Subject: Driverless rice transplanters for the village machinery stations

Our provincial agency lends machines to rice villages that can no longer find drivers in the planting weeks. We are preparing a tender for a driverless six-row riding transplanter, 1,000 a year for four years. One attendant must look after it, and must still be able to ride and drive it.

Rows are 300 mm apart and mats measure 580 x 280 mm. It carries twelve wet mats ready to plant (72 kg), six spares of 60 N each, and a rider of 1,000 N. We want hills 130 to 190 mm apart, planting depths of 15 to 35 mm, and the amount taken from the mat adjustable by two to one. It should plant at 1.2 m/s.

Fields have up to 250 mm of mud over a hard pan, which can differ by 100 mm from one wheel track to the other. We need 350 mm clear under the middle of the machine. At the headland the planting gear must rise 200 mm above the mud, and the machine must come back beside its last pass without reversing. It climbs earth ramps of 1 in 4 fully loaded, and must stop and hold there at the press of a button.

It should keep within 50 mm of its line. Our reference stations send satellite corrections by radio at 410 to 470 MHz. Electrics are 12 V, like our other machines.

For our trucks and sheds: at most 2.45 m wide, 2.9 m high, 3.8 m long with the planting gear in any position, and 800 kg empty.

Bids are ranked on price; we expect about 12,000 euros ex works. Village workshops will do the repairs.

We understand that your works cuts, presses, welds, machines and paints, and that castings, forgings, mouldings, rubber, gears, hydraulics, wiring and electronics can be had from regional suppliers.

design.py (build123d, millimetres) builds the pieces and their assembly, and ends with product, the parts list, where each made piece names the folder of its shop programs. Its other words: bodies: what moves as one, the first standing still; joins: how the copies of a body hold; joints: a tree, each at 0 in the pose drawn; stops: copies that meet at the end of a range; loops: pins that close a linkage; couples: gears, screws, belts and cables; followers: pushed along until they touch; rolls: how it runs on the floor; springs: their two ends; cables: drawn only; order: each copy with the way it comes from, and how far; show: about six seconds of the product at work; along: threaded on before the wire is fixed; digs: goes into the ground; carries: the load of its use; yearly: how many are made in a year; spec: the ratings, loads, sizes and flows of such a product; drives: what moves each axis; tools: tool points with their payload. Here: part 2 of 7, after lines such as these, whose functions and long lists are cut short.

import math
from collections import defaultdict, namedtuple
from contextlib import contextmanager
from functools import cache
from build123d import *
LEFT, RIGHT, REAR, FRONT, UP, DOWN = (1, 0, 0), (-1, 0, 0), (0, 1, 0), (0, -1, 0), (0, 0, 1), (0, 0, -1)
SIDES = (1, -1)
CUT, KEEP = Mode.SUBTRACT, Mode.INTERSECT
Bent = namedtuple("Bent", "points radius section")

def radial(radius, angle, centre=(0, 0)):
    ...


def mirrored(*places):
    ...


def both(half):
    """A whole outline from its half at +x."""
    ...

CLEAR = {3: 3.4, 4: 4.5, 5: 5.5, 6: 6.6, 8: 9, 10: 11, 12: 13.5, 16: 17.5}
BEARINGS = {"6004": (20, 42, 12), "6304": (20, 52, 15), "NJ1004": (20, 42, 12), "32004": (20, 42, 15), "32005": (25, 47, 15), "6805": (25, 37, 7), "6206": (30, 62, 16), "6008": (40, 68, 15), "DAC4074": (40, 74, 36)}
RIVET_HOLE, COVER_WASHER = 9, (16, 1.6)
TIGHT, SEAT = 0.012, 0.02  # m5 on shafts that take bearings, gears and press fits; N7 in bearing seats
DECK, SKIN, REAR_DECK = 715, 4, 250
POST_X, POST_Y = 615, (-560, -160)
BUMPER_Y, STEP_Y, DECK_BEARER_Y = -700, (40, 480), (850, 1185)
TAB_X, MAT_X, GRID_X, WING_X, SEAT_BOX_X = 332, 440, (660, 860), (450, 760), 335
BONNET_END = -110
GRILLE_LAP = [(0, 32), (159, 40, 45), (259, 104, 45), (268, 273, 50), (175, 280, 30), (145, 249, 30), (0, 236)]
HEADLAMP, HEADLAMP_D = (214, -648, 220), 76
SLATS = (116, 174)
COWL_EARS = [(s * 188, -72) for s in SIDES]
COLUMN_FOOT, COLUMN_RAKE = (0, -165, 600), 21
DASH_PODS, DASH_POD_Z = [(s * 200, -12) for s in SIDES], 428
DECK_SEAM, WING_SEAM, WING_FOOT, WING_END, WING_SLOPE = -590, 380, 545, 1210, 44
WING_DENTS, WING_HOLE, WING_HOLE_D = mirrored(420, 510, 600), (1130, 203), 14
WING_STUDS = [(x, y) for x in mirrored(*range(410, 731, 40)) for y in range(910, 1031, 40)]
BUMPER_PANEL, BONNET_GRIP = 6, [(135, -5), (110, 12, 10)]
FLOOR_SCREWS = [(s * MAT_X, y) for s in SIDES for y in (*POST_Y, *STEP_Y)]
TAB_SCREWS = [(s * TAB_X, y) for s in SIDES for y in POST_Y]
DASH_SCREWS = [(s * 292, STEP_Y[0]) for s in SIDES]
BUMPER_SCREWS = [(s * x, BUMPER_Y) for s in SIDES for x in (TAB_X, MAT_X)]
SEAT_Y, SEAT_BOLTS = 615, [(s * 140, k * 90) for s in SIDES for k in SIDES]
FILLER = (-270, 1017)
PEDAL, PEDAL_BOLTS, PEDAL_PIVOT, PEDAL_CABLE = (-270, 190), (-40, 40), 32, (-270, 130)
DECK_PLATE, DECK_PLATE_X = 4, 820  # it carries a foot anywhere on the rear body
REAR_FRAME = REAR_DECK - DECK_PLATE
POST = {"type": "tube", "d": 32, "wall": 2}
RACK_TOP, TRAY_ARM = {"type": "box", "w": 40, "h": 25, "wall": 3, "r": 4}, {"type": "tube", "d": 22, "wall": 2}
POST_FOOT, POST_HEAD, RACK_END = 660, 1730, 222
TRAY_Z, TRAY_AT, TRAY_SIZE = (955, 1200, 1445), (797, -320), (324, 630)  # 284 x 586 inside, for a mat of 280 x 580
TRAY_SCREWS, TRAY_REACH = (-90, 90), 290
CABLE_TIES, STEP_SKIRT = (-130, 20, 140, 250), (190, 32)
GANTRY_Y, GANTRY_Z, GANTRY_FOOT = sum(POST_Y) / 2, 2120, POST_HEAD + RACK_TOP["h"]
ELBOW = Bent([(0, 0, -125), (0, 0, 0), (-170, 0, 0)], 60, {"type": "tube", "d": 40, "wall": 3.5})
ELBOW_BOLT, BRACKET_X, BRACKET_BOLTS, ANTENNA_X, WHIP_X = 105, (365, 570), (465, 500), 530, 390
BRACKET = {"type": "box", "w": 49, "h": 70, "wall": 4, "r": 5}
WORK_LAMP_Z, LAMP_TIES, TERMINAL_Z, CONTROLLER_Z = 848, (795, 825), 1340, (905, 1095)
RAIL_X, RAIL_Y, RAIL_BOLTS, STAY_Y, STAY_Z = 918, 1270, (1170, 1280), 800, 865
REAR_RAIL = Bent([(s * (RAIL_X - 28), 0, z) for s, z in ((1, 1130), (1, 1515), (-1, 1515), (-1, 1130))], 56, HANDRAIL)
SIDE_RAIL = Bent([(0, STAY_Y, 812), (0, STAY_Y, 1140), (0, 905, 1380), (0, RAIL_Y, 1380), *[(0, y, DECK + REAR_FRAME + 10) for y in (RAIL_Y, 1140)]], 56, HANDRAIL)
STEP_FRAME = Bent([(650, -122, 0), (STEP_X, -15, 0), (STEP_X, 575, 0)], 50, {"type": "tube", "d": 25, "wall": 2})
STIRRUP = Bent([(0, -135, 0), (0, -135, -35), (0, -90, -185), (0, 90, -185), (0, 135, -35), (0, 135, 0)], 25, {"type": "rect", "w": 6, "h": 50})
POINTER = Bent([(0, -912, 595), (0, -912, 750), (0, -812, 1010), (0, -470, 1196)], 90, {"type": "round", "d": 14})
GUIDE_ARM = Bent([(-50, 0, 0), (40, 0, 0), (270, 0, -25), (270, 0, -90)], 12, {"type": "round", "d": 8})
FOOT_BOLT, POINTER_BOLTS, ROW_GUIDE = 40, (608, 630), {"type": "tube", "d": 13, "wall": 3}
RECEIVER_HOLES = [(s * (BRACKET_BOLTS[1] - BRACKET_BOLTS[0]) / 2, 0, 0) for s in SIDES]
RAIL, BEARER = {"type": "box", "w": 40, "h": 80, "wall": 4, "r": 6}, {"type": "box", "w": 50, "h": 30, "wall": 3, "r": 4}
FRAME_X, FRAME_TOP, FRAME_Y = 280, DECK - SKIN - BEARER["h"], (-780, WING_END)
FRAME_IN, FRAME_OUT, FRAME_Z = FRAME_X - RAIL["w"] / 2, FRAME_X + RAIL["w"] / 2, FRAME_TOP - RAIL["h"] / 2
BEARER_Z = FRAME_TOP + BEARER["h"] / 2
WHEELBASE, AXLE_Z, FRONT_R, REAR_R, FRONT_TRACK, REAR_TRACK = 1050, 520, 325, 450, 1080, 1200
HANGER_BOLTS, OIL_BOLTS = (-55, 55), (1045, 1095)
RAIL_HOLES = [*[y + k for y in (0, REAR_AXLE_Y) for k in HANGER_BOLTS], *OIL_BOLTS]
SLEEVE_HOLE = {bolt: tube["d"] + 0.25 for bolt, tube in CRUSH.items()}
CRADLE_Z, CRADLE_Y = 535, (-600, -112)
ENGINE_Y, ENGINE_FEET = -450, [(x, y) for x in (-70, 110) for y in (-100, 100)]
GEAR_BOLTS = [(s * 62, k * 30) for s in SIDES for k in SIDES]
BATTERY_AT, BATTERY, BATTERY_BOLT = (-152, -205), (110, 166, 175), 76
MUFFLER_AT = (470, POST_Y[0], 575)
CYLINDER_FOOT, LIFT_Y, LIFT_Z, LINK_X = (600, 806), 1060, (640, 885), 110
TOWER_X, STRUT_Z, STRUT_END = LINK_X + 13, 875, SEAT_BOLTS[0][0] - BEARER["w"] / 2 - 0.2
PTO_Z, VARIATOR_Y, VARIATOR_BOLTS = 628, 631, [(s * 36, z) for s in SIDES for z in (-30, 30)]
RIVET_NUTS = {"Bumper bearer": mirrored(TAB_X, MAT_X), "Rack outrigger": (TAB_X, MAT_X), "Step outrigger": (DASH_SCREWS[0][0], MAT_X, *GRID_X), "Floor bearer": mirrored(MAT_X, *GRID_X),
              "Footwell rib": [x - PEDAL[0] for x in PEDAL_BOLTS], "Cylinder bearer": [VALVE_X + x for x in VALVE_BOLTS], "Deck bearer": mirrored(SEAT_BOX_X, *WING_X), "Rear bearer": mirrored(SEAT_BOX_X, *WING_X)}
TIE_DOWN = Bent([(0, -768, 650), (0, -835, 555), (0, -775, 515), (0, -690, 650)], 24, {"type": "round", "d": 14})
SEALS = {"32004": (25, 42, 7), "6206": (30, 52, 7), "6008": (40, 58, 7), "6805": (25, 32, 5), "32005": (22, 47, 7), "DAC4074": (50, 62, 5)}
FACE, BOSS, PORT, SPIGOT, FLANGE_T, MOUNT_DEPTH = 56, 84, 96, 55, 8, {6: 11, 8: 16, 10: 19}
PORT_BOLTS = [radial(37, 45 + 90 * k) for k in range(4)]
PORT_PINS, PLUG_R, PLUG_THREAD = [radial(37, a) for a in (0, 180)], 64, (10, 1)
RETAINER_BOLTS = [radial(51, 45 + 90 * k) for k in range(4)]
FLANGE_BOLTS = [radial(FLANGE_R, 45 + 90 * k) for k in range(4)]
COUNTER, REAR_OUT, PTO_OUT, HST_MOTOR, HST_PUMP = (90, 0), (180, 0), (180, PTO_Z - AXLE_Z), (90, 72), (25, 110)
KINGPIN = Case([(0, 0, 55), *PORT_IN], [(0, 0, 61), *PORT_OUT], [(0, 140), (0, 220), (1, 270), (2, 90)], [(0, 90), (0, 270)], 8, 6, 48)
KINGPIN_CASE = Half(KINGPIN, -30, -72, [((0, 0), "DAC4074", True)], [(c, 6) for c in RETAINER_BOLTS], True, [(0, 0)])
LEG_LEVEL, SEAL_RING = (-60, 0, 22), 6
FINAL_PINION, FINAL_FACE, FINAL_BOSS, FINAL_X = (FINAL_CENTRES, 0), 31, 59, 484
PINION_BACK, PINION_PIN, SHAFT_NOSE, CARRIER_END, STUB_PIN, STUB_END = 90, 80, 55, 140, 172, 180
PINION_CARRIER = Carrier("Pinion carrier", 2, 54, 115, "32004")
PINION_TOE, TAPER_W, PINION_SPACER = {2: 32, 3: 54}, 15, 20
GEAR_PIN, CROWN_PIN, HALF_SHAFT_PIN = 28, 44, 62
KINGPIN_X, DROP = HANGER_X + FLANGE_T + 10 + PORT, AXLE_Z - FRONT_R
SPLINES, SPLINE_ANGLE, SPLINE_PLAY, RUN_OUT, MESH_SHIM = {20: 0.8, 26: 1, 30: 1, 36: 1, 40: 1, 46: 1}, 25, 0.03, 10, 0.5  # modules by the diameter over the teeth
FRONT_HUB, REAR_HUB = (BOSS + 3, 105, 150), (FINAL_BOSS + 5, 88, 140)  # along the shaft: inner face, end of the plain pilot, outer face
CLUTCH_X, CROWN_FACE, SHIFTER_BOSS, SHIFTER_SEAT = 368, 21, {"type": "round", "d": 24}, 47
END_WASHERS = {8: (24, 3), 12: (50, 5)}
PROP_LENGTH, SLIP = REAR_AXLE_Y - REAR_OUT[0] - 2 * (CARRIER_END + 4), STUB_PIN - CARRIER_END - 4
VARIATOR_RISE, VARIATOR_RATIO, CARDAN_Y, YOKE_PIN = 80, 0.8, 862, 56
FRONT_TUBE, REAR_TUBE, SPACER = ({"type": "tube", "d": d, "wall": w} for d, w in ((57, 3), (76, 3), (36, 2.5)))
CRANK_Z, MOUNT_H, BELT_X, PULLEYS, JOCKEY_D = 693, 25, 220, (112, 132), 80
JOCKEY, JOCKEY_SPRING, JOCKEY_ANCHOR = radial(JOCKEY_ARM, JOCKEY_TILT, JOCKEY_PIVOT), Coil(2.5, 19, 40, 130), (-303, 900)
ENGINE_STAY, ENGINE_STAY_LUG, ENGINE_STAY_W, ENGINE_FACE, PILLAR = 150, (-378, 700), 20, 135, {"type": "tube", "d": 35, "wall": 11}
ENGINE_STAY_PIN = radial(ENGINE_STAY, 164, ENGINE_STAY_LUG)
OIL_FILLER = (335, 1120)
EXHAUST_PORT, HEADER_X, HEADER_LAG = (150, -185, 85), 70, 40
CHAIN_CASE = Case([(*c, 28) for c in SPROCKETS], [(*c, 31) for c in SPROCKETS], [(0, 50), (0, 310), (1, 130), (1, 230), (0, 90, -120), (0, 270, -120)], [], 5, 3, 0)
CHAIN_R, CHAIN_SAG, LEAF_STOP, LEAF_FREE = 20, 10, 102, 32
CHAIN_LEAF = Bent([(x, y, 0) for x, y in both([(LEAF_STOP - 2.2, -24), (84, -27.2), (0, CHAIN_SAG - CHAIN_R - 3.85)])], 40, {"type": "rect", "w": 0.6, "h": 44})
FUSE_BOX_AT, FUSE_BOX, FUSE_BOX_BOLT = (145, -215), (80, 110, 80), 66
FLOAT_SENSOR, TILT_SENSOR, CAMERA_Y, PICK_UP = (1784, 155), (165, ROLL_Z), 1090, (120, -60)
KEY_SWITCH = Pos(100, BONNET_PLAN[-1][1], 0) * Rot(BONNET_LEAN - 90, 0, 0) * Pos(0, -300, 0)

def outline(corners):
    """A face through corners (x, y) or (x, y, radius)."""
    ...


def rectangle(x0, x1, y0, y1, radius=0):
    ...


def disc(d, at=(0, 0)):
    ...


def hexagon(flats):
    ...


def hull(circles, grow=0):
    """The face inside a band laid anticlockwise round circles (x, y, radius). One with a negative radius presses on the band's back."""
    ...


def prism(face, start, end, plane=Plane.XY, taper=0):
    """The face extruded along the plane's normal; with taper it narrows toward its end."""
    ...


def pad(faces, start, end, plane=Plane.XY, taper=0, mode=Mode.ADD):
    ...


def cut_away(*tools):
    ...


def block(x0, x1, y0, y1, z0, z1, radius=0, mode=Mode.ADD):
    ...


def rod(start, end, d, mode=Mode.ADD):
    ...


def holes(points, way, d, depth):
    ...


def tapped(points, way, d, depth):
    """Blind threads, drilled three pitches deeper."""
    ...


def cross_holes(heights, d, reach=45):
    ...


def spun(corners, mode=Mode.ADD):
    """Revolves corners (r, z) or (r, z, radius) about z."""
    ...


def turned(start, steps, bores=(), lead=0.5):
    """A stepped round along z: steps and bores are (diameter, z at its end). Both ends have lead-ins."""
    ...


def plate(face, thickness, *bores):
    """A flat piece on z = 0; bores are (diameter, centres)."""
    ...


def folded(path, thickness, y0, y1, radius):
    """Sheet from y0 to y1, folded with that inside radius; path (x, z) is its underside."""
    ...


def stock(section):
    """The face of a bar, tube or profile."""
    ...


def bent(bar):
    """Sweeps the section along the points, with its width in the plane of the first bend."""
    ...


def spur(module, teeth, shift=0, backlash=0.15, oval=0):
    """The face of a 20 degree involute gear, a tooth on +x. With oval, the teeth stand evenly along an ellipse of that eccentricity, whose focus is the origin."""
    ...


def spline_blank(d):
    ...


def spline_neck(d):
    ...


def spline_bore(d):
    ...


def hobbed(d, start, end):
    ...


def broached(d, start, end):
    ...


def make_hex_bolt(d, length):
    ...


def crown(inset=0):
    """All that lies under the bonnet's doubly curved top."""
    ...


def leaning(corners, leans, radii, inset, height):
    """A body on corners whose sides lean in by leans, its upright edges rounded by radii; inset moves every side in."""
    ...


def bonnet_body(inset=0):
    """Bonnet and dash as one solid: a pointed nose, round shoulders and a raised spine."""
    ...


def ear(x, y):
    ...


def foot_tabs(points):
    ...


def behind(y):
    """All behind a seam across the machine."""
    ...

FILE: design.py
@cache
def dash_body(inset=0):
    pods = [prism(disc(d - 2 * inset, c), 395, DASH_POD_Z - inset, taper=8) for d, spots in ((60, DASH_PODS), (40, COWL_EARS)) for c in spots]
    return bonnet_body(inset).fuse(*pods)


def column_window():
    return prism(rectangle(-27, 27, 12, 100, 24), 385, 520, taper=1)


def dash_cuts():
    return [prism(rectangle(-500, 500, -1000, BONNET_END + 1), -50, 600), column_window()]


def make_dash():
    with BuildPart() as p:
        add([dash_body(), *foot_tabs(DASH_SCREWS)])
        add([dash_body(SKIN), *dash_cuts()], mode=CUT)
        holes([(*c, 0) for c in DASH_SCREWS], UP, CLEAR[6], SKIN)
        holes([(*c, 400) for c in DASH_PODS], UP, 22.5, 50)  # 22 mm panel holes, IEC 60947-5-1
        holes([(*c, 400) for c in COWL_EARS], UP, RIVET_HOLE, 50)
        holes([(0, -50, 350)], UP, 20, 100)
        holes([point(KEY_SWITCH, 0, 0, 1)], axis(KEY_SWITCH, DOWN), 22.5, 10)
    return p.part


@cache
def cowl_body(inset=0):
    with BuildPart() as p:
        pad(outline([(-440 + 1.7 * inset, 350), (-205, 520 - 1.1 * inset, 250), (-55, 566 - 1.2 * inset, 40), (185 - 1.5 * inset, 350)]), -300, 300, Plane.YZ)
        add(Pos(0, 0, 350) * leaning(both([(62, -470), (262, -170), (95, 200)]), [31, 31, 0, 31, 31, 0], [0, 200, 0, 0, 200, 0], inset, 230), mode=KEEP)
        top = [f for f in p.faces() if abs(f.normal_at().X) < 0.01 and f.normal_at().Z > 0.1]
        fillet([e for f in top for e in f.edges() if abs(e.center().X) > 20], 20 - inset)
        if not inset:
            pad([ear(*c) for c in COWL_EARS], DASH_POD_Z, DASH_POD_Z + SKIN, taper=3)
    return p.part


def cowl_seat():
    """What the cowl stands on: the crown, and the pods under its ears."""
    return [crown(), *[prism(disc(70, c), DASH_POD_Z, 380, taper=-3) for c in COWL_EARS]]


def make_cowl():
    with BuildPart() as p:
        add(cowl_body())
        cut_away(cowl_body(3.5), *cowl_seat(), column_window())
        holes([(*c, 400) for c in COWL_EARS], UP, CLEAR[6], 50)
        holes([(0, -30, 500)], UP, 20, 80)  # the steering motor's lead
    return p.part


def lamp_cups(inset):
    return [prism(disc(HEADLAMP_D + 14 - 2 * inset, (s * HEADLAMP[0], HEADLAMP[2])), 800, inset - HEADLAMP[1] - 3, Plane.XZ, 1) for s in SIDES]


def grille_slots():
    rows = [(66, SLATS[0] - 8, 7), (SLATS[0] + 8, SLATS[1] - 8, 7), (SLATS[1] + 8, 218, 6)]
    slots = [(s * (16 + 22 * k), z0, z1) for s in SIDES for z0, z1, count in rows for k in range(count)]
    return [prism(rectangle(x - 9, x + 9, z0, z1), 866 - 0.45 * abs(x), 706, Plane.XZ, 1) for x, z0, z1 in slots]


def grille_slats():
    """Two V-shaped bars, and an upright rib at each side of the nose."""
    ribs = [prism(rectangle(-w, w, z - 2.8, z + 2.8), 716, 856, Plane.XZ, 0.6) for z, w in zip(SLATS, (225, 165))]
    ribs += [prism(rectangle(s * 115 - 1.6, s * 115 + 1.6, 58, 230), 750, 806, Plane.XZ, 0.6) for s in SIDES]
    return [s for rib in ribs for s in (rib & bonnet_body(-3)).cut(bonnet_body(SKIN + 1)).solids()]


def grille_back():
    return bonnet_body(SKIN + 3).cut(*lamp_cups(0))


@cache
def grille_moulding():
    with BuildPart() as p:
        add(bonnet_body(SKIN))
        pad(outline(both(GRILLE_LAP)), 620, 1000, Plane.XZ, mode=KEEP)
        add(grille_back(), mode=CUT)
        add(grille_slats())
        add(lamp_cups(3), mode=CUT)
        add(grille_slots(), mode=CUT)
    return p.part


def make_grille():
    with BuildPart() as p:
        add(grille_moulding())
        holes([(s * HEADLAMP[0], HEADLAMP[1], HEADLAMP[2] + z) for s in SIDES for z in (0, -22)], REAR, CLEAR[8], 3)
        holes([(0, -900, 38)], REAR, 6, 100)  # takes the sprue away
    return p.part


def make_headlamp():
    with BuildPart() as p:
        spun([(0, -16), (4, -16), (4, 0), (16, 0), (HEADLAMP_D / 2, 22), (HEADLAMP_D / 2, 56), (22, 70, 40), (0, 70)])
    return p.part


@cache
def bumper_body(inset=0):
    with BuildPart() as p:
        add(Pos(0, 0, -72) * leaning(both([(0, -900), (245, -855), (556, -715), (556, -450)]), [4] * 7, [500, 300, 130, 0, 0, 130, 300], inset, 72 - inset))
        fillet(p.faces().sort_by(Axis.Z)[-1].edges().sort_by(Axis.Y)[:-1], 14 - inset)
        middle = Pos(0, 0, -72) * leaning(both([(110, -950), (230, -790)]), [4] * 4, [0] * 4, inset, 80)
        add(Pos(0, -BUMPER_PANEL, 0) * p.part & middle)  # the middle of its face stands proud
        if not inset:
            studs = [(s * x, y) for s in SIDES for x in (350, 390, 430, 470) for y in (-670, -640, -610)]
            pad([disc(9, c) for c in studs], 0, 0.5, taper=40)
    return p.part


def exhaust_gap():
    """The deck stands 40 clear of the lagged header."""
    return prism(disc(HEADER_LAG + 80, (EXHAUST_PORT[0] + HEADER_X, ENGINE_Y + EXHAUST_PORT[1])), -20, 5, taper=2)


def engine_well():
    return prism(outline(both([(250, -672, 30), (290, -420, 100), (290, -80, 60), (170, 130, 40)])), -20, 5, taper=2)


def make_bumper_deck():
    with BuildPart() as p:
        add(bumper_body())
        cut_away(bumper_body(SKIN), behind(DECK_SEAM), engine_well(), exhaust_gap())
        holes([(*c, 0) for c in BUMPER_SCREWS], DOWN, CLEAR[6], SKIN)
        holes([(0, -770, 0)], DOWN, 20, SKIN)  # drain
    return p.part


@cache
def floor_body(inset=0):
    with BuildPart() as p:
        add(Pos(0, 0, -30) * leaning(both([(548, -700), (612, 700)]), [4] * 4, [0] * 4, inset, 30 - inset))
        fillet([e for e in p.faces().sort_by(Axis.Z)[-1].edges() if abs(e.center().X) > 100], 14 - inset)
    return p.part


def floor_cuts():
    ends = [prism(rectangle(-700, 700, -800, DECK_SEAM + 1), -50, 50), behind(WING_FOOT + 25)]
    notches = [prism(rectangle(s * (562 + 0.045 * y), s * 700, y - 28, y + 28), -40, 5, taper=1) for s in SIDES for y in (*POST_Y, *STEP_Y)]
    return [*ends, *notches, engine_well()]


def make_floor():
    with BuildPart() as p:
        add(floor_body())
        cut_away(floor_body(SKIN), *floor_cuts())
        holes([(*c, 0) for c in FLOOR_SCREWS + TAB_SCREWS + DASH_SCREWS + [PEDAL_CABLE] + [(PEDAL[0] + x, PEDAL[1]) for x in PEDAL_BOLTS]], DOWN, CLEAR[6], SKIN)
    return p.part


def make_floor_mat():
    with BuildPart() as p:
        pad(outline(both([(205, 180), (352, 70), (352, -375, 15), (458, -375, 15), (540, 535, 15), (320, 535, 10), (320, 385, 20)])), 0, 3, taper=5)
        ribs = [rectangle(s * 362, s * (448 + 0.09 * (y + 375)), y - 12, y + 12) for s in SIDES for y in range(-360, 521, 40) if y not in (POST_Y[1], *STEP_Y)]
        pad(ribs + [rectangle(-310, 310, y - 12, y + 12) for y in range(200, 361, 40)], 3, 4.5, taper=20)
        holes([(*c, 0) for c in FLOOR_SCREWS], UP, CLEAR[6], 3)
        pad(Pos(*PEDAL) * rectangle(-54, 54, -120, 26, 6), 5, 0, taper=5, mode=CUT)
    return p.part


@cache
def wing_body(inset=0):
    """The rear body over its whole width, with the seat box in its middle."""
    with BuildPart() as p:
        add(leaning(both([(908, WING_FOOT), (908, 1300)]), [3, 3, 3, WING_SLOPE], [0] * 4, inset, REAR_DECK - inset))
        fillet(p.faces().sort_by(Axis.Z)[-1].edges().sort_by(Axis.Y)[0], 90 - inset)
        fillet([e for e in p.edges() if abs(e.center().X) > 800 and e.center().Z > 10 and e.center().Y < 1250], 42 - inset)
        pad([rectangle(x - 9 - inset, x + 9 + inset, 740, 808 + inset, 6 + inset) for x in WING_DENTS], REAR_DECK - 10 - inset, REAR_DECK + 1, taper=-5, mode=CUT)
        if not inset:
            pad([disc(9, c) for c in WING_STUDS], REAR_DECK, REAR_DECK + 0.5, taper=40)
    with BuildPart() as box:
        add(leaning(both([(305, 395), (305, 1000)]), [6, 3, 6, 10], [90, 0, 0, 90], inset, REAR_DECK - inset))
        fillet(box.faces().sort_by(Axis.Z)[-1].edges().sort_by(Axis.Y)[:-1], 50 - inset)
    return p.part + box.part


def wheel_arch(side):
    return prism(outline([(590, -5), (775, 178, 60), (1400, 178), (1400, -5)]), side * 886, side * 950, Plane.YZ)


def wing_cuts(side):
    """Seam, open rear edge, and the corner where the rear bearer comes out."""
    corner = prism(rectangle(side * 835, side * 1000, DECK_BEARER_Y[1] - 30, 1400), -5, 300, taper=0.6)
    return [prism(rectangle(side * (WING_SEAM + 1), -side * 1000, 0, 1400), -5, 300), behind(WING_END), corner]


def make_wing(side):
    with BuildPart() as p:
        add(wing_body())
        cut_away(wing_body(SKIN), *wing_cuts(side), wheel_arch(side))
        holes([(side * x, y, REAR_DECK) for x in WING_X for y in DECK_BEARER_Y], DOWN, CLEAR[6], SKIN)
        holes([(side * RAIL_X, *WING_HOLE)], (-side, 0, 0), WING_HOLE_D, 40)
    return p.part


def seat_box_cuts():
    return [*[prism(rectangle(s * WING_SEAM, s * 1000, 0, 1400), -5, 300) for s in SIDES], behind(WING_END)]


def filler_holes():
    return [prism(disc(64, c), 240, REAR_DECK, taper=2) for c in (FILLER, OIL_FILLER)]


def make_seat_box():
    with BuildPart() as p:
        add(wing_body())
        cut_away(wing_body(SKIN), *seat_box_cuts(), *filler_holes())
        holes([(s * SEAT_BOX_X, y, REAR_DECK) for s in SIDES for y in DECK_BEARER_Y], DOWN, CLEAR[6], SKIN)
        holes([(x, SEAT_Y + y, REAR_DECK) for x, y in SEAT_BOLTS], DOWN, CLEAR[8], SKIN)
    return p.part


def make_deck_plate():
    with BuildPart() as p:
        face = rectangle(-DECK_PLATE_X, DECK_PLATE_X, DECK_BEARER_Y[0] - 22, WING_END - 2, 10)
        plate(face, DECK_PLATE, (CLEAR[6], [(x, y) for x in RIVET_NUTS["Deck bearer"] for y in DECK_BEARER_Y]), (68, [FILLER, OIL_FILLER]))
    return p.part


def make_seat():
    with BuildPart() as p:
        pad(outline([(-215, 30, 25), (185, 30, 70), (275, 372, 30), (200, 380, 30), (130, 175, 90), (-60, 128, 200), (-215, 128, 40)]), -240, 240, Plane.YZ)
        pad(outline(both([(238, 0), (208, 420)])), -400, 400, Plane.XZ, mode=KEEP)
        fillet([e for e in p.edges() if abs(e.center().X) > 150], 20)
        pad(outline([(-260, 116), (135, 98, 45), (240, 420), (-260, 420)]), -160, 160, Plane.YZ, mode=CUT)
        for y, z in ((169, 205), (194, 280), (-90, 110), (10, 105)):
            rod((-140, y, z), (140, y, z), 12, CUT)
        for s in SIDES:
            block(s * 122, s * 158, -160, 130, 0, 34)
        tapped([(*c, 0) for c in SEAT_BOLTS], UP, 8, 20)
    return p.part


def grid_holes(side):
    spots = [(x, y + 21 * (k % 2)) for k, x in enumerate(range(642, 880, 38)) for y in range(-72, 510, 42)]
    clear = [(x, y) for x, y in spots if 0.4 * (x - 622) - 76 < y < 522 and all(math.dist((x, y), (a, b)) > 23 for a in GRID_X for b in STEP_Y)]
    return [prism(disc(25, (side * x, y)), 0, -SKIN, taper=3) for x, y in clear]


def make_step_grid(side):
    with BuildPart() as p:
        pad(outline([(side * x, y, 8) for x, y in ((615, -104), (900, 10), (900, WING_FOOT - 2), (615, WING_FOOT - 2))]), -SKIN, 0, taper=3)
        pad([rectangle(side * x - 1.6, side * x + 1.6, STEP_Y[0] + 27, STEP_Y[1] - 27) for x in range(623, 900, 38)], -SKIN, -28, taper=1)
        add(grid_holes(side), mode=CUT)
        pad([disc(7, (side * x, y)) for x in GRID_X for y in STEP_Y], 0, -SKIN, taper=2, mode=CUT)
    return p.part


def make_step_frame():
    with BuildPart() as p:
        bent(STEP_FRAME)
    return p.part


def make_step_skirt():
    length, depth = STEP_SKIRT
    with BuildPart() as p:
        plate(outline(both([(length / 2, 0), (length / 2 - 12, depth, 10)])), 3)
    return p.part


def make_boarding_step():
    with BuildPart() as p:
        bent(STIRRUP)
    return p.part


def make_rear_rail():
    with BuildPart() as p:
        bent(REAR_RAIL)
        cross_holes(RAIL_BOLTS, CLEAR[8], RAIL_X)
    return p.part


def make_side_rail():
    with BuildPart() as p:
        bent(SIDE_RAIL)
        holes([(-20, RAIL_Y, z) for z in RAIL_BOLTS] + [(-20, STAY_Y, STAY_Z), (-20, CAMERA_Y, SIDE_RAIL.points[2][2])], LEFT, CLEAR[8], 40)
        holes([(0, DECK_BEARER_Y[1] - 5, 950)], UP, CLEAR[8], 50)
    return p.part


def make_centre_pointer():
    with BuildPart() as p:
        bent(POINTER)
        holes([(-10, POINTER.points[0][1], z) for z in POINTER_BOLTS], LEFT, CLEAR[5], 20)
    return p.part


def make_pointer_grip():
    with BuildPart() as p:
        spun([(6.6, -40), (11, -40), (10, 40), (7, 90, 5), (0, 90), (0, 0), (6.6, 0)])
    return p.part


# ---------------------------------------------------------------- Racks and gantry


def make_rack_post():
    with BuildPart() as p:
        pad(stock(POST), POST_FOOT, POST_HEAD)
        holes([(0, 0, z - TRAY_ARM["d"] / 2) for z in TRAY_Z], LEFT, TRAY_ARM["d"] + 0.2, 20)
        cross_holes(CONTROLLER_Z, CLEAR[6])
        cross_holes([WORK_LAMP_Z, TERMINAL_Z], CLEAR[8])
        holes([(0, -20, BEARER_Z)], REAR, CLEAR[8], 40)
        holes([(0, -20, POST_HEAD - 25)], REAR, CLEAR[6], 40)  # vent
    return p.part


def make_tray_arm():
    with BuildPart() as p:
        pad(stock(TRAY_ARM), 0, TRAY_REACH)
        holes([(0, 0, TRAY_AT[0] - POST_X + x) for x in TRAY_SCREWS], LEFT, 3.8, 20)
    return p.part


def make_rack_top():
    with BuildPart() as p:
        pad(stock(RACK_TOP), -RACK_END, RACK_END)
        holes([(0, 0, s * FOOT_BOLT) for s in SIDES], REAR, RIVET_HOLE, 20)
    return p.part


def tray_rims(inset):
    """Hollow rims along both sides, and a taller block round each corner."""
    w, length = TRAY_SIZE[0] / 2 - inset, TRAY_SIZE[1] / 2 - inset
    rims = [prism(rectangle(s * w, s * (w - 20 + 2 * inset), -length, length, 7 - inset), 0, 28 - inset, taper=3) for s in SIDES]
    blocks = [rectangle(s * w, s * (w - across + 2 * inset), k * length, k * (length - along + 2 * inset), 7 - inset) for s in SIDES for k in SIDES for across, along in ((58, 22), (20, 58))]
    return rims + [prism(b, 0, 38 - inset, taper=3) for b in blocks]


def make_tray():
    with BuildPart() as p:
        add(tray_moulding())
        holes([(x, y - TRAY_AT[1], 0) for x in TRAY_SCREWS for y in POST_Y], UP, CLEAR[5], 3)
        holes([(0, 0, 0)], UP, 20, 3)  # drain
    return p.part


def tray_moulding():
    w, length = TRAY_SIZE[0] / 2, TRAY_SIZE[1] / 2
    with BuildPart() as p:
        pad(rectangle(10 - w, w - 10, 12 - length, length - 12), 0, 3, taper=3)
        pad([rectangle(x - 1.3, x + 1.3, 50 - length, length - 50) for x in range(-105, 106, 42)], 3, 7, taper=3)
        pad([rectangle(-125, 125, y - 1.3, y + 1.3) for y in mirrored(60, 200)], 3, 6.5, taper=3)
        add(tray_rims(0))
        add(tray_rims(3), mode=CUT)
    return p.part


def make_seedling_scoop():
    with BuildPart() as p:
        pad(rectangle(-139, 139, -289, 289, 10), 0, 3, taper=1)
        pad(rectangle(-125, 125, 282, 286), 3, 50, taper=1)
    return p.part


def make_gantry_foot():
    with BuildPart() as p:
        plate(rectangle(-21, 21, -55, 55, 8), 5, (CLEAR[6], [(0, s * FOOT_BOLT) for s in (1, 0, -1)]))
    return p.part


def make_gantry_leg():
    with BuildPart() as p:
        pad(stock(POST), GANTRY_FOOT + 5, GANTRY_Z - ELBOW.radius - 2)
        holes([(0, -20, GANTRY_Z - ELBOW_BOLT)], REAR, CLEAR[6], 40)
    return p.part


def make_gantry_bar():
    half = POST_X - ELBOW.radius - 2
    with BuildPart() as p:
        pad(stock(POST), -half, half)
        cross_holes([s * x for s in SIDES for x in BRACKET_BOLTS], CLEAR[6])
    return p.part


def make_gantry_elbow():
    with BuildPart() as p:
        bent(ELBOW)
        holes([(0, -25, -ELBOW_BOLT), *[(x - POST_X, -25, 0) for x in BRACKET_BOLTS]], REAR, CLEAR[6], 50)
    return p.part


def make_antenna_bracket():
    with BuildPart() as p:
        pad(stock(BRACKET), *BRACKET_X)
        holes([(-30, -5, x) for x in BRACKET_BOLTS], LEFT, CLEAR[6], 60)
        holes([(0, 0, x) for x in (ANTENNA_X, WHIP_X)], REAR, CLEAR[8], 40)
    return p.part


def make_satellite_antenna():
    with BuildPart() as p:
        spun([(0, -16), (4, -16), (4, 0), (16, 0), (16, 18), (42, 38), (76, 46, 2), (76, 54, 4), (35, 76, 90), (0, 76)])
    return p.part


def make_radio_whip():
    with BuildPart() as p:
        turned(-16, [(8, 0), (36, 12), (16, 32), (9, 70), (4, 130), (9, 165), (4, 385), (6, 395)])
    return p.part


def make_work_lamp():
    with BuildPart() as p:
        pad(rectangle(-55, 55, 14, 130, 28), -32, 22, Plane.XZ)
        fillet(p.faces().sort_by(Axis.Y)[-1].edges(), 20)
        pad(rectangle(-43, 43, 27, 117, 24), 14, 22, Plane.XZ, mode=CUT)
        turned(-45, [(8, 0), (20, 18)])
    return p.part


def make_work_lamp_lens():
    with BuildPart() as p:
        pad(rectangle(-43, 43, 27, 117, 24), 14, 26, Plane.XZ)
        fillet(p.faces().sort_by(Axis.Y)[0].edges(), 4)
    return p.part


def make_row_guide_arm():
    with BuildPart() as p:
        bent(GUIDE_ARM)
    return p.part


def make_row_guide():
    with BuildPart() as p:
        pad(stock(ROW_GUIDE), 0, 380)
    return p.part


def make_receiver():
    with BuildPart() as p:
        block(-50, 130, -38, 30, 0, 42, 6)
        tapped(RECEIVER_HOLES, UP, 6, 14)
        rod((-66, 0, 21), (-50, 0, 21), 18)
        for y in (-18, 8):
            for z in (12, 30):
                rod((128, y, z), (146, y, z), 11)
    return p.part


# ---------------------------------------------------------------- Frame


def bearer(start, end, nuts=(), section=BEARER):
    """A length of the flat box section, with holes for rivet nuts in its top wall."""
    pad(stock(section), start, end)
    if nuts:
        holes([(0, 0, z) for z in nuts], REAR, RIVET_HOLE, 20)


def make_frame_rail():
    with BuildPart() as p:
        pad(stock(RAIL), *FRAME_Y)
        cross_holes(RAIL_HOLES, SLEEVE_HOLE[12])
    return p.part


def make_cross_member(length):
    with BuildPart() as p:
        pad(stock(RAIL), 0, length)
    return p.part


def make_bearer(start, end, nuts=(), section=BEARER):
    with BuildPart() as p:
        bearer(start, end, nuts, section)
    return p.part


def make_rack_outrigger():
    with BuildPart() as p:
        bearer(FRAME_IN, POST_X + 26, RIVET_NUTS["Rack outrigger"])
        holes([(0, -20, POST_X)], REAR, POST["d"] + 0.5, 40)
        cross_holes([POST_X], CLEAR[8])
        cross_holes(MUFFLER_AT[:1], SLEEVE_HOLE[8])
    return p.part


def make_rear_bearer():
    with BuildPart() as p:
        bearer(-RAIL_X - 20, RAIL_X + 20, RIVET_NUTS["Rear bearer"])
        holes([(-5, -20, z) for z in mirrored(RAIL_X)], REAR, SLEEVE_HOLE[8], 40)
    return p.part


def make_seat_bearer():
    with BuildPart() as p:
        bearer(500, DECK_BEARER_Y[0] - 25)
        holes([(0, -20, SEAT_Y + y) for x, y in SEAT_BOLTS if x > 0], REAR, SLEEVE_HOLE[8], 40)
    return p.part


def make_stay_cap():
    with BuildPart() as p:
        plate(rectangle(-25, 25, -15, 15, 4), 8, (8, [(0, 0)]))
    return p.part


def battery_bolts():
    return [(BATTERY_AT[0] + s * BATTERY_BOLT, BATTERY_AT[1] - 20) for s in SIDES]


def make_engine_cradle():
    with BuildPart() as p:
        folded([(-FRAME_IN, 120), (-FRAME_IN, 0), (FRAME_IN, 0), (FRAME_IN, 120)], 5, *CRADLE_Y, 6)
        bolts = [(x, ENGINE_Y + y) for x, y in ENGINE_FEET] + [(x, COLUMN_FOOT[1] + y) for x, y in GEAR_BOLTS]
        holes([(*c, 0) for c in bolts], UP, CLEAR[10], 5)
        holes([(*c, 0) for c in battery_bolts()] + [(FUSE_BOX_AT[0], FUSE_BOX_AT[1] + y, 0) for y in mirrored(FUSE_BOX_BOLT)], UP, CLEAR[6], 5)
        pad(hull([(*COLUMN_FOOT[:2], 31), (0, 0, 31)]), 0, 5, mode=CUT)
        holes([(20, ENGINE_Y, 0)], UP, 140, 5)
    return p.part


def make_tower_plate():
    back = DECK_BEARER_Y[1] + 25
    with BuildPart() as p:
        front, top = CYLINDER_FOOT[0] + BEARER["h"] / 2, FRAME_TOP + REAR_FRAME
        strut = [(LIFT_Y - 90, STRUT_Z + 25, 30), (front, STRUT_Z + 25), (front, STRUT_Z - 20)]  # it takes the lift cylinder's pull
        corners = [(LIFT_Y - 32, 595, 20), (back, 595, 5), (back, top), (LIFT_Y - 32, top, 30), *strut]
        waist = [(LIFT_Y - 32, 855, 20), (LIFT_Y + 55, 845, 20), (LIFT_Y + 55, 730, 30), (LIFT_Y - 32, 675, 20)]
        plate(outline(corners + waist), 8, (16.2, [(LIFT_Y, LIFT_Z[0])]), (20, [(LIFT_Y, LIFT_Z[1])]))
    return p.part


def make_cylinder_lug():
    """A beam between the cylinder bearer and the strut bearer: 48 MPa at 120 bar."""
    with BuildPart() as p:
        low, high = (z - CYLINDER_FOOT[1] for z in (DECK - SKIN, STRUT_Z - BEARER["h"] / 2))
        plate(outline(both([(19, low), (32, 0, 40), (19, high)])), 10, (20, [(0, 0)]))
    return p.part


def make_variator_plate():
    with BuildPart() as p:
        plate(rectangle(-55, 55, -50, BEARER_Z + 6 - PTO_Z, 6), 6, (CLEAR[8], VARIATOR_BOLTS), (40, [(0, 0)]))
    return p.part


def make_pointer_lug():
    y = POINTER.points[0][1]
    with BuildPart() as p:
        plate(outline([(y - 16, 594, 10), (FRAME_Y[0], 608), (FRAME_Y[0], 640), (y - 16, 642, 10)]), 8, (CLEAR[5], [(y, z) for z in POINTER_BOLTS]))
    return p.part


def make_tie_down_loop():
    with BuildPart() as p:
        bent(TIE_DOWN)
    return p.part


# ---------------------------------------------------------------- Gear cases


def lug_spots(case, which):
    return [radial(case.outside[k][2] + case.bolt, angle, (case.outside[k][0] + sum(shift), case.outside[k][1])) for k, angle, *shift in which]


def lug_height(case):
    return 2 * case.bolt - 2


def dished(face, start, end, radius):
    solid = prism(face, start, end, taper=2)
    return solid.fillet(radius, solid.faces().sort_by(Axis.Z)[-(end > start)].edges())


def seat_steps(half, size, through):
    """Bores of a bearing seat as (diameter, from, to), going out from the gear room."""
    (_, d, width), face, top = BEARINGS[size], abs(half.face), abs(half.top)
    if size == "DAC4074":
        return [(d - 12, face, top), (d - 3.5 * SEAT, top - width, top)]  # still tight at 100 C
    mouth = d - SEAT if size == "6004" else SEALS.get(size, (0, d - 5))[1]  # the hydrostatic unit's spigot, a seal, or a shoulder
    return [(d - SEAT, face - 2, face + width), (mouth, face, top) if through else (d - 6, face, face + width + 2)]


def case_casting(half, extra=0):
    """A case half as cast; extra is the machining stock on its joint face and bosses."""
    case, s = half.case, math.copysign(1, half.top)
    joint_face, floor, top, flare = case.parting - s * extra, half.face + s, half.top + s * extra, extra * math.tan(math.radians(2))
    with BuildPart() as p:
        add(dished(hull(case.outside, flare), joint_face, floor + s * case.wall, case.wall))
        lugs = case.lugs + case.dowels
        ears = [hull([(*c, case.bolt + 1), (*radial(-1.75 * case.bolt, a, c), 1.5 * case.bolt)], flare) for c, (_, a, *_) in zip(lug_spots(case, lugs), lugs)]
        add([prism(e, joint_face, case.parting + s * lug_height(case), taper=2) for e in ears])
        cores = []
        for centre, size, through in half.seats:
            (_, d, width), steps = BEARINGS[size], seat_steps(half, size, through)
            end = top if through else half.face + s * (width + 2 + case.wall)
            pad(disc(d + 2 * case.wall + 2, centre), floor, end, taper=2)
            cores.append(prism(disc(round(min(steps)[0]) - 2, centre), half.face, top if through else half.face + s * width, taper=3))
            for spot in [c for c, bolt in half.mounts if math.dist(c, centre) < d / 2 + case.wall + bolt + 5]:
                pad(hull([(*spot, 6), (*centre, 6)]), floor, end, taper=2)
        for centre, d in half.mounts:
            pad(disc(2 * d + 2, centre), floor, top, taper=2)
            if case.bolt < 8:
                cores.append(prism(disc(d - 1.4, centre), top, half.top - s * 12, taper=3))
        add(dished(hull(case.inside, flare), joint_face, floor, 3), mode=CUT)
        for centre, d, end in half.pins:
            add([prism(disc(d + 10, centre), floor, z, taper=2) for z in (end + s * extra, half.face - s * 0.8)])
            cores.append(prism(disc(d - 1, centre), half.face - s, end + s * extra, taper=2))
        if case is CHAIN_CASE:  # ribs beside the chain keep the tension leaf in its place
            pad([rectangle(x - 2, x + 2, y - 4, y + 4, 1) for x in mirrored(LEAF_STOP) for y in mirrored(25)], floor + 1, 10, taper=2)
            pad([rectangle(x - 10, x + 10, y - 4, y + 4, 1) for x in mirrored(LEAF_STOP - 16) for y in mirrored(25)], floor + 1, CHAIN_LEAF.section["h"] / 2 + 0.2, taper=2)
        add(cores, mode=CUT)
    return p.part


def machine_case(half):
    """Joint holes, bearing seats, mounting threads, plug holes and pinion ports."""
    case, s = half.case, math.copysign(1, half.top)
    for k, c in enumerate(lug_spots(case, case.lugs)):
        threaded = c[1] > 0 if half.tapped == "one side" else half.tapped
        holes([(*c, case.parting)], (0, 0, s), case.bolt if threaded else CLEAR[case.bolt], lug_height(case))
    if case.dowels:
        holes([(*c, case.parting) for c in lug_spots(case, case.dowels)], (0, 0, s), case.bolt, lug_height(case))
    for centre, size, through in half.seats:
        for d, start, end in seat_steps(half, size, through):
            pad(disc(d, centre), s * start, s * end, mode=CUT)
    for centre, d, end in half.pins:
        pad(disc(d, centre), 0, end, mode=CUT)
    for d in {d for _, d in half.mounts}:
        tapped([(*c, half.top) for c, size in half.mounts if size == d], (0, 0, -s), d, MOUNT_DEPTH[d])
    for x, y in half.ports:
        block(x + PORT, x + PORT + 30, -200, 300, -100, 100, mode=CUT)
        holes([(x + PORT, y, 0)], RIGHT, SPIGOT, 20)
        holes([(x + PORT, y + a, b) for a, b in PORT_BOLTS], RIGHT, 8, 18)
        if case is KINGPIN:
            holes([(x + PORT, y + a, b) for a, b in PORT_PINS], RIGHT, 10, 18)
    for c in (*half.plugs, *half.vents):
        holes([(*c, half.face)], (0, 0, s), PLUG_THREAD[0], case.wall + 1)
    if half is KINGPIN_CASE:
        holes([Vector(LEG_LEVEL) + RIGHT], LEFT, PLUG_THREAD[0], case.wall + 3)


def back_wall(half):
    return half.face + math.copysign(half.case.wall + 1, half.top)


def make_oil_plug():
    with BuildPart() as p:
        turned(-6, [(PLUG_THREAD[0], 2)])
        pad(hexagon(5), -2, 2, mode=CUT)
    return p.part


def make_breather():
    with BuildPart() as p:
        turned(-6, [(PLUG_THREAD[0], 9), (14, 16)])
        pad(hexagon(13), 1, 6)
    return p.part


def make_case_half(half):
    with BuildPart() as p:
        add(case_casting(half))
        machine_case(half)
    return p.part


# ---------------------------------------------------------------- Gears and shafts: splines carry the traction, cross pins the light torques


def make_gear(teeth):
    with BuildPart() as p:
        turned(0, [(30, 37), (26, 38)], [(20, 38)])
        pad(spur(2, teeth) - disc(20), 20, 37)
        cross_holes([10], 8, 16)
    return p.part


def make_output_gear():
    """Its long hub is the spacer to the crown wheel."""
    with BuildPart() as p:
        turned(-37, [(34, 37), (30, 38)], [(spline_bore(26), 38)])
        pad(spur(2, 72) - disc(30), 20, 37)
        broached(26, -37, 38)
    return p.part


def make_output_shaft():
    end = FACE + BEARINGS["6304"][2]
    with BuildPart() as p:
        turned(-end, [(20 + TIGHT, -FACE), (spline_blank(26), FACE), (20 + TIGHT, end)], lead=1)
        hobbed(26, -FACE, FACE)
    return p.part

def make_half_shaft():
    """An end screw draws pinion, bearings and graded spacer against the collar, on which the seal runs. A cross pin drives the inner end."""
    nose, seat, collar = PINION_TOE[2] + 1, PINION_CARRIER.back + 1, PINION_CARRIER.far + TAPER_W
    with BuildPart() as p:
        turned(nose, [(spline_blank(20), seat - RUN_OUT), (spline_neck(20), seat), (20 + TIGHT, collar), (SEALS["32004"][0], KINGPIN_X - BOSS - 4), (20 + TIGHT, KINGPIN_X - 40)], lead=1)
        hobbed(20, nose, seat - RUN_OUT)
        tapped([(0, 0, nose)], UP, 8, 17)
        cross_holes([KINGPIN_X - HALF_SHAFT_PIN], 6)
    return p.part


def make_drive_pinion(carrier):
    """Teeth and shaft in one. A KM 5 nut draws its bearings and their graded spacer against the back of the teeth."""
    nut, collar = carrier.far + TAPER_W, CARRIER_END + 3
    with BuildPart() as p:
        add(make_bevel_gear(15, 15 * carrier.ratio, carrier.back, 20))
        turned(PINION_TOE[carrier.ratio], [(22, carrier.back - 3.5), (32, carrier.back), (25 + TIGHT, nut), (25, nut + 8), (SEALS["32005"][0], collar), (spline_blank(20), STUB_END)])
        hobbed(20, collar, STUB_END)
        cross_holes([STUB_PIN], 6)
    return p.part


def crown_seat():
    """The steps between the bearings of a bevel box: collar, neck and spline."""
    return [(30 + TIGHT, -FACE), (38, CROWN_FACE), (spline_neck(36), CROWN_FACE + RUN_OUT), (spline_blank(36), FACE)]


def make_front_hub_shaft():
    _, pilot, face = FRONT_HUB
    with BuildPart() as p:
        turned(2 - face, [(spline_blank(30), -pilot - RUN_OUT), (spline_neck(30), -pilot), *crown_seat(), (30 + TIGHT, FACE + 16)], lead=1)
        hobbed(30, 2 - face, -pilot - RUN_OUT)
        hobbed(36, CROWN_FACE + RUN_OUT, FACE)
        tapped([(0, 0, 2 - face)], UP, 12, 22)
    return p.part


def make_rear_cross_shaft():
    end, neck, seat = CLUTCH_X - 1, CLUTCH_X - 31, BOSS + 2
    with BuildPart() as p:
        turned(-end, [(spline_blank(30), -neck), (spline_neck(30), RUN_OUT - neck), (spline_blank(30), -seat), *crown_seat(),
                      (30 + TIGHT, seat), (spline_blank(30), neck - RUN_OUT), (spline_neck(30), neck), (spline_blank(30), end)], lead=1)
        hobbed(36, CROWN_FACE + RUN_OUT, FACE)
        for s in SIDES:
            hobbed(30, s * neck, s * end)
    return p.part


def make_rear_hub_shaft():
    _, pilot, face = REAR_HUB
    with BuildPart() as p:
        turned(-FINAL_FACE - 15, [(40 + TIGHT, -FINAL_FACE), (spline_blank(46), FINAL_FACE), (40 + TIGHT, pilot), (spline_neck(40), pilot + RUN_OUT), (spline_blank(40), face - 2)], lead=1)
        hobbed(46, -FINAL_FACE, FINAL_FACE)
        hobbed(40, pilot + RUN_OUT, face - 2)
        tapped([(0, 0, face - 2)], DOWN, 12, 22)
    return p.part


def make_end_screw(d, length):
    washer, thickness = END_WASHERS[d]
    with BuildPart() as p:
        add(Pos(0, 0, thickness) * make_hex_bolt(d, length))
        plate(disc(washer), thickness)
    return p.part


def make_mesh_shim():
    """Chosen from 0.3 to 0.7 to set the bevels' mesh."""
    with BuildPart() as p:
        plate(disc(92), MESH_SHIM, (SPIGOT + 0.5, [(0, 0)]), (CLEAR[8], PORT_BOLTS), (CLEAR[10], PORT_PINS))
    return p.part


def make_final_gear():
    with BuildPart() as p:
        turned(-FINAL_FACE, [(48.8, 1 - FINAL_FACE), (60, FINAL_FACE - 1), (48.8, FINAL_FACE)], [(spline_bore(46), FINAL_FACE)], lead=0.3)
        pad(spur(3, 72, -0.3) - disc(50), 0, 28)
        broached(46, -FINAL_FACE, FINAL_FACE)
    return p.part


def make_final_pinion():
    end, neck = CLUTCH_X + 1 - FINAL_X, CLUTCH_X + 31 - FINAL_X
    with BuildPart() as p:
        turned(end, [(spline_blank(30), neck), (spline_neck(30), neck + RUN_OUT), (30 + TIGHT, -FINAL_FACE), (33, FINAL_FACE), (30 + TIGHT, FINAL_FACE + 16)])
        pad(spur(3, 13, 0.3), 0, 28)
        hobbed(30, end, neck)
    return p.part


def make_bevel_gear(teeth, mate, back, journal, pin_at=None, spline=None):
    """Module 3, the apex at the origin; pinned on a shaft of the journal's size, or splined."""
    bore, land = (spline_bore(spline), spline / 2 + 2) if spline else (journal, 0.64 * journal)
    cone, reach, shift = math.degrees(math.atan2(teeth, mate)), 1.5 * math.hypot(teeth, mate), 0.3 if teeth < mate else -0.3
    small, virtual, hub = 1 - 15 / reach, round(teeth / math.cos(math.radians(cone))), 0.75 * (spline or journal)
    heel = Rot(0, cone, 0) * Pos(-1.5 * virtual, 0, reach)
    root = 1.5 * virtual + 3 * (shift - 1.25)
    tooth = heel * (spur(3, virtual, shift, 0.25) & rectangle(root - 1.2, root + 9, -3.9, 3.9)).faces()[0]
    (r, _, z), (r_back, _, z_back) = point(heel, root, 0, 0), point(heel, root - 4, 0, 0)
    with BuildPart() as p:
        rim = [(r * small - 0.3, z * small - 0.3), (r + 0.3, z + 0.3), (r_back, z_back + 3)]
        spun([(bore / 2, round(z * small)), (journal / 2 + 2, round(z * small)) if teeth < mate else (hub, round(z * small)), *rim, (hub, z_back + 3), (hub, back - 1), (land, back - 1), (land, back), (bore / 2, back)])
        one = Solid.make_loft([tooth.outer_wire(), scale(tooth, small, about=(0, 0, 0), mode=Mode.PRIVATE).faces()[0].outer_wire()], ruled=True)
        add([Rot(0, 0, 360 * k / teeth) * one for k in range(teeth)])
        if spline:
            broached(spline, 0, back)
        elif pin_at:
            cross_holes([pin_at], {20: 8, 30: 10}[journal], hub + 1)
    return p.part


def make_shaft(d, start, end, pin_d, pins):
    with BuildPart() as p:
        turned(start, [(d + TIGHT, end)], lead=1)
        cross_holes(pins, pin_d)
    return p.part


def make_length(section, start, end):
    with BuildPart() as p:
        pad(stock(section), start, end)
    return p.part


def make_drive_shaft(length):
    """Splines carry the torque; a cross pin keeps each socket on its stub."""
    with BuildPart() as p:
        joints = [(32, 42), (50, 92), (32, 110), (38, 170), (30, length - 92), (50, length - 42), (32, length)]
        turned(0, joints, lead=1)
        broached(20, 0, 40)
        broached(20, length - 40, length)
        cross_holes([SLIP, length - SLIP], 6)
    return p.part


def make_pinion_carrier(carrier):
    seat = BEARINGS[carrier.bearing][1]
    with BuildPart() as p:
        bores = [(seat - SEAT, carrier.back + TAPER_W), (seat - 6, carrier.far), (seat - SEAT, CARRIER_END)]
        turned(carrier.back, [(SPIGOT - 0.05, PORT + MESH_SHIM), (92, PORT + 10), (seat + 8, CARRIER_END)], bores)
        holes([(*c, PORT) for c in PORT_BOLTS], UP, CLEAR[8], 10)
        if carrier is PINION_CARRIER:
            holes([(*c, PORT) for c in PORT_PINS], UP, 10, 10)
    return p.part


def make_swivel_spindle():
    seat = DROP + KINGPIN_CASE.top
    nut = seat + BEARINGS["DAC4074"][2] + SEAL_RING
    with BuildPart() as p:
        steps = [(SPIGOT - 0.05, PORT + MESH_SHIM), (92, PORT + 10), (50, seat), (40 + TIGHT, nut - 3), (37.5, nut), (40 + TIGHT, nut + 10)]  # M40 x 1.5 for a KM 8 nut
        turned(PINION_BACK, steps, [(42 - SEAT, PINION_BACK + 12), (36, PINION_BACK + 14), (24, nut + 10)])
        holes([(*c, PORT) for c in PORT_BOLTS], UP, CLEAR[8], 10)
    return p.part


def make_shaft_nut(bore, face, outside, width):
    with BuildPart() as p:
        turned(0, [(face, 1.5), (outside, width)], [(bore, width)], lead=0)
        add([Rot(0, 0, 90 * k) * prism(rectangle(outside / 2 - 2.5, outside, -3, 3), 0, width) for k in range(4)], mode=CUT)
    return p.part


def make_bearing_retainer():
    with BuildPart() as p:
        plate(hull([(*c, 9) for c in RETAINER_BOLTS]), 3, (CLEAR[6], RETAINER_BOLTS), (62, [(0, 0)]))
    return p.part


def make_sealing_cap():
    with BuildPart() as p:
        spun([(0, 5), (23, 5), (23, 0), (26, 0), (26, 7), (0, 7)])
    return p.part


def make_differential():
    with BuildPart() as p:
        turned(-BOSS, [(40 + TIGHT, -FACE), (48, -38), (88, 26), (48, FACE), (40 + TIGHT, BOSS)])
        pad(spur(2, 72), 1 - FACE, -38)
        pad(disc(35.06), -BOSS, BOSS, mode=CUT)
        for s in SIDES:
            pad(disc(61), s * 9.9, s * 20.1, mode=CUT)
    return p.part


def make_side_gear():
    with BuildPart() as p:
        turned(10, [(60, 20), (35, BOSS)], lead=0)
        pad([disc(20.1), rectangle(-16, 16, -3.05, 3.05)], 38, BOSS, mode=CUT)
    return p.part


def make_side_clutch():
    """Its spring keeps it shut, so drive and brake reach both rear wheels. Past 30 degrees of steering the shifter opens the inner one, and that wheel rolls free."""
    with BuildPart() as p:
        turned(-39, [(64, -4.2), (52, 4.2), (64, 20), (50, 39)])
        for s in SIDES:
            broached(30, s * 0.9, s * 39)
    return p.part


def make_clutch_shifter():
    with BuildPart() as p:
        turned(27 - SHIFTER_SEAT, [(8, -13), (16, 0), (24, 8), (44, 90)])  # its finger lies in the clutch's groove
        pad(hexagon(27), 0, 8)
    return p.part


def make_shifter_boss():
    with BuildPart() as p:
        pad(stock(SHIFTER_BOSS) - disc(16), -14, 0)
    return p.part


def make_rear_axle_tube():
    with BuildPart() as p:
        pad(stock(REAR_TUBE), BOSS + FLANGE_T, FINAL_X - FINAL_BOSS - FLANGE_T)
        holes([(0, 0, CLUTCH_X)], LEFT, SHIFTER_BOSS["d"] + 0.25, 40)
    return p.part


def make_axle_flange(bore):
    with BuildPart() as p:
        plate(hull([(*c, 13) for c in FLANGE_BOLTS]), FLANGE_T, (CLEAR[10], FLANGE_BOLTS), (bore, [(0, 0)]))
    return p.part


def make_hanger(bore, *more):
    ears = [(y, FRAME_Z - AXLE_Z, 20) for y in HANGER_BOLTS[::-1]]
    with BuildPart() as p:
        plate(hull([(0, 0, 54), *ears]), FLANGE_T, (CLEAR[12], ears), (bore, [(0, 0)]), *more)
    return p.part


def make_variator():
    with BuildPart() as p:
        pad(rectangle(-48, 48, -VARIATOR_RISE - 44, 46, 14), 0, 140)
        pad(hull([(0, 0, 40), (0, -VARIATOR_RISE, 40)]), 59.9, 80.1, mode=CUT)
        holes([(0, 0, 0)], UP, 20.05, 60)
        holes([(0, -VARIATOR_RISE, 80)], UP, 20.05, 60)
        tapped([(*c, 0) for c in VARIATOR_BOLTS], UP, 8, 16)
        rod((-48, -40, 40), (-66, -40, 40), 22)
        rod((48, -40, 90), (70, -40, 90), 45)
    return p.part


def make_variator_shaft(pin_at):
    with BuildPart() as p:
        turned(-80, [(79, -60), (20, 4), (spline_blank(20), pin_at + 8)])
        hobbed(20, 4, pin_at + 8)
        cross_holes([pin_at], 6)
    return p.part


# ---------------------------------------------------------------- Engine and hydrostatic drive


def make_engine():
    base = CRADLE_Z + MOUNT_H - CRANK_Z
    with BuildPart() as p:
        block(-95, ENGINE_FACE, -125, 125, base, 95, 12)
        rod((ENGINE_FACE, 0, 0), (165, 0, 0), 110)
        rod((-175, 0, 20), (-95, 0, 20), 290)  # fan shroud
        block(-130, 90, -85, 85, 150, 285, 25)  # air cleaner
        rod((-95, -150, -35), (50, -150, -35), 72)  # starter
        rod((60, 120, -50), (60, 185, -50), 68)  # oil filter
        for s in SIDES:
            bank = Plane.XY.rotated((s * 45, 0, 0))
            pad(rectangle(-45, 95, -48, 48, 25), 80, 250, bank)
            for k in range(6):
                pad(rectangle(-60, 110, -62, 62, 25), 150 + 13 * k, 155 + 13 * k, bank)
        x, y, z = EXHAUST_PORT
        block(80, x, y - 22, y + 50, z - 42, z + 42)
        tapped(exhaust_bolts(), RIGHT, 8, 16)
        holes([EXHAUST_PORT], RIGHT, 25, 40)
        tapped([(*c, base) for c in ENGINE_FEET], UP, 10, 20)
        tapped([stay_boss()], RIGHT, 12, 27)
        holes([(0, 0, 0)], LEFT, 25.05, 200)
        holes([(-0.1, 0, 0)], LEFT, 81, 40.2)
    return p.part


def stay_boss():
    return ENGINE_FACE, ENGINE_STAY_PIN[0] - ENGINE_Y, ENGINE_STAY_PIN[1] - CRANK_Z


def exhaust_bolts():
    return [xyz(Vector(EXHAUST_PORT) + (0, 0, s * 28)) for s in SIDES]


def make_crankshaft():
    with BuildPart() as p:
        turned(0, [(80, 40), (25, BELT_X + 12)])
        cross_holes([BELT_X - 21], 8)
    return p.part


def make_engine_mount():
    with BuildPart() as p:
        turned(-18, [(10, 0), (45, MOUNT_H), (10, MOUNT_H + 18)])
    return p.part


def make_engine_stay():
    eyes = [(0, 0), (ENGINE_STAY, 0)]
    with BuildPart() as p:
        pad([disc(34, c) for c in eyes], 2, ENGINE_STAY_W - 2)
        rod((0, 0, ENGINE_STAY_W / 2), (ENGINE_STAY, 0, ENGINE_STAY_W / 2), 12)
        plate([disc(22, c) for c in eyes], ENGINE_STAY_W, (12.2, eyes))
    return p.part


def make_engine_stay_lug():
    foot = FRAME_TOP - ENGINE_STAY_LUG[1]
    with BuildPart() as p:
        plate(outline(both([(20, foot), (16, 16, 14)])), 10, (12, [(0, 0)]))
    return p.part


def make_muffler():
    (x, y, z), (can_x, can_y, can_z) = EXHAUST_PORT, Vector(MUFFLER_AT) - (0, ENGINE_Y, CRANK_Z)
    with BuildPart() as p:
        rod((x, y, z), (x + 32, y, z), 28)
        bent(Bent([(x + 32, y, z), (x + HEADER_X, y, z), (x + HEADER_X, y, can_z), (can_x - 30, y, can_z)], 35, {"type": "round", "d": HEADER_LAG}))
        block(x, x + 8, y - 20, y + 20, z - 40, z + 40)
        rod((can_x, y - 30, can_z), (can_x, y + 270, can_z), 104)
        for k in range(5):
            rod((can_x, y + 30 + 48 * k, can_z), (can_x, y + 66 + 48 * k, can_z), 112)
        rod((can_x, y + 235, can_z), (can_x - 30, y + 250, can_z - 85), 26)
        block(can_x - 15, can_x + 15, can_y - 29, can_y - 25, can_z, BEARER_Z + 11 - CRANK_Z)
        holes([(can_x, can_y - 25, BEARER_Z - CRANK_Z)], FRONT, CLEAR[8], 4)
        holes(exhaust_bolts(), LEFT, CLEAR[8], 8)
    return p.part


def make_pulley(d, bore):
    r = d / 2
    with BuildPart() as p:
        groove = [(r + 3, -11), (r + 3, -8.5), (r - 10, -5), (r - 10, 5), (r + 3, 8.5), (r + 3, 11)]
        spun([(bore / 2, -31), (22.5, -31), (22.5, -11), *groove, (bore / 2, 11)])
        cross_holes([-21], 8, 23)
    return p.part


def belt_wheels():
    return [(ENGINE_Y, CRANK_Z, PULLEYS[0] / 2), (*JOCKEY, -JOCKEY_D / 2 - 3), (HST_PUMP[0], AXLE_Z + HST_PUMP[1], PULLEYS[1] / 2)]


def make_v_belt():
    with BuildPart() as p:
        pad(hull(belt_wheels(), 3) - hull(belt_wheels(), -10), -5, 5)
    return p.part
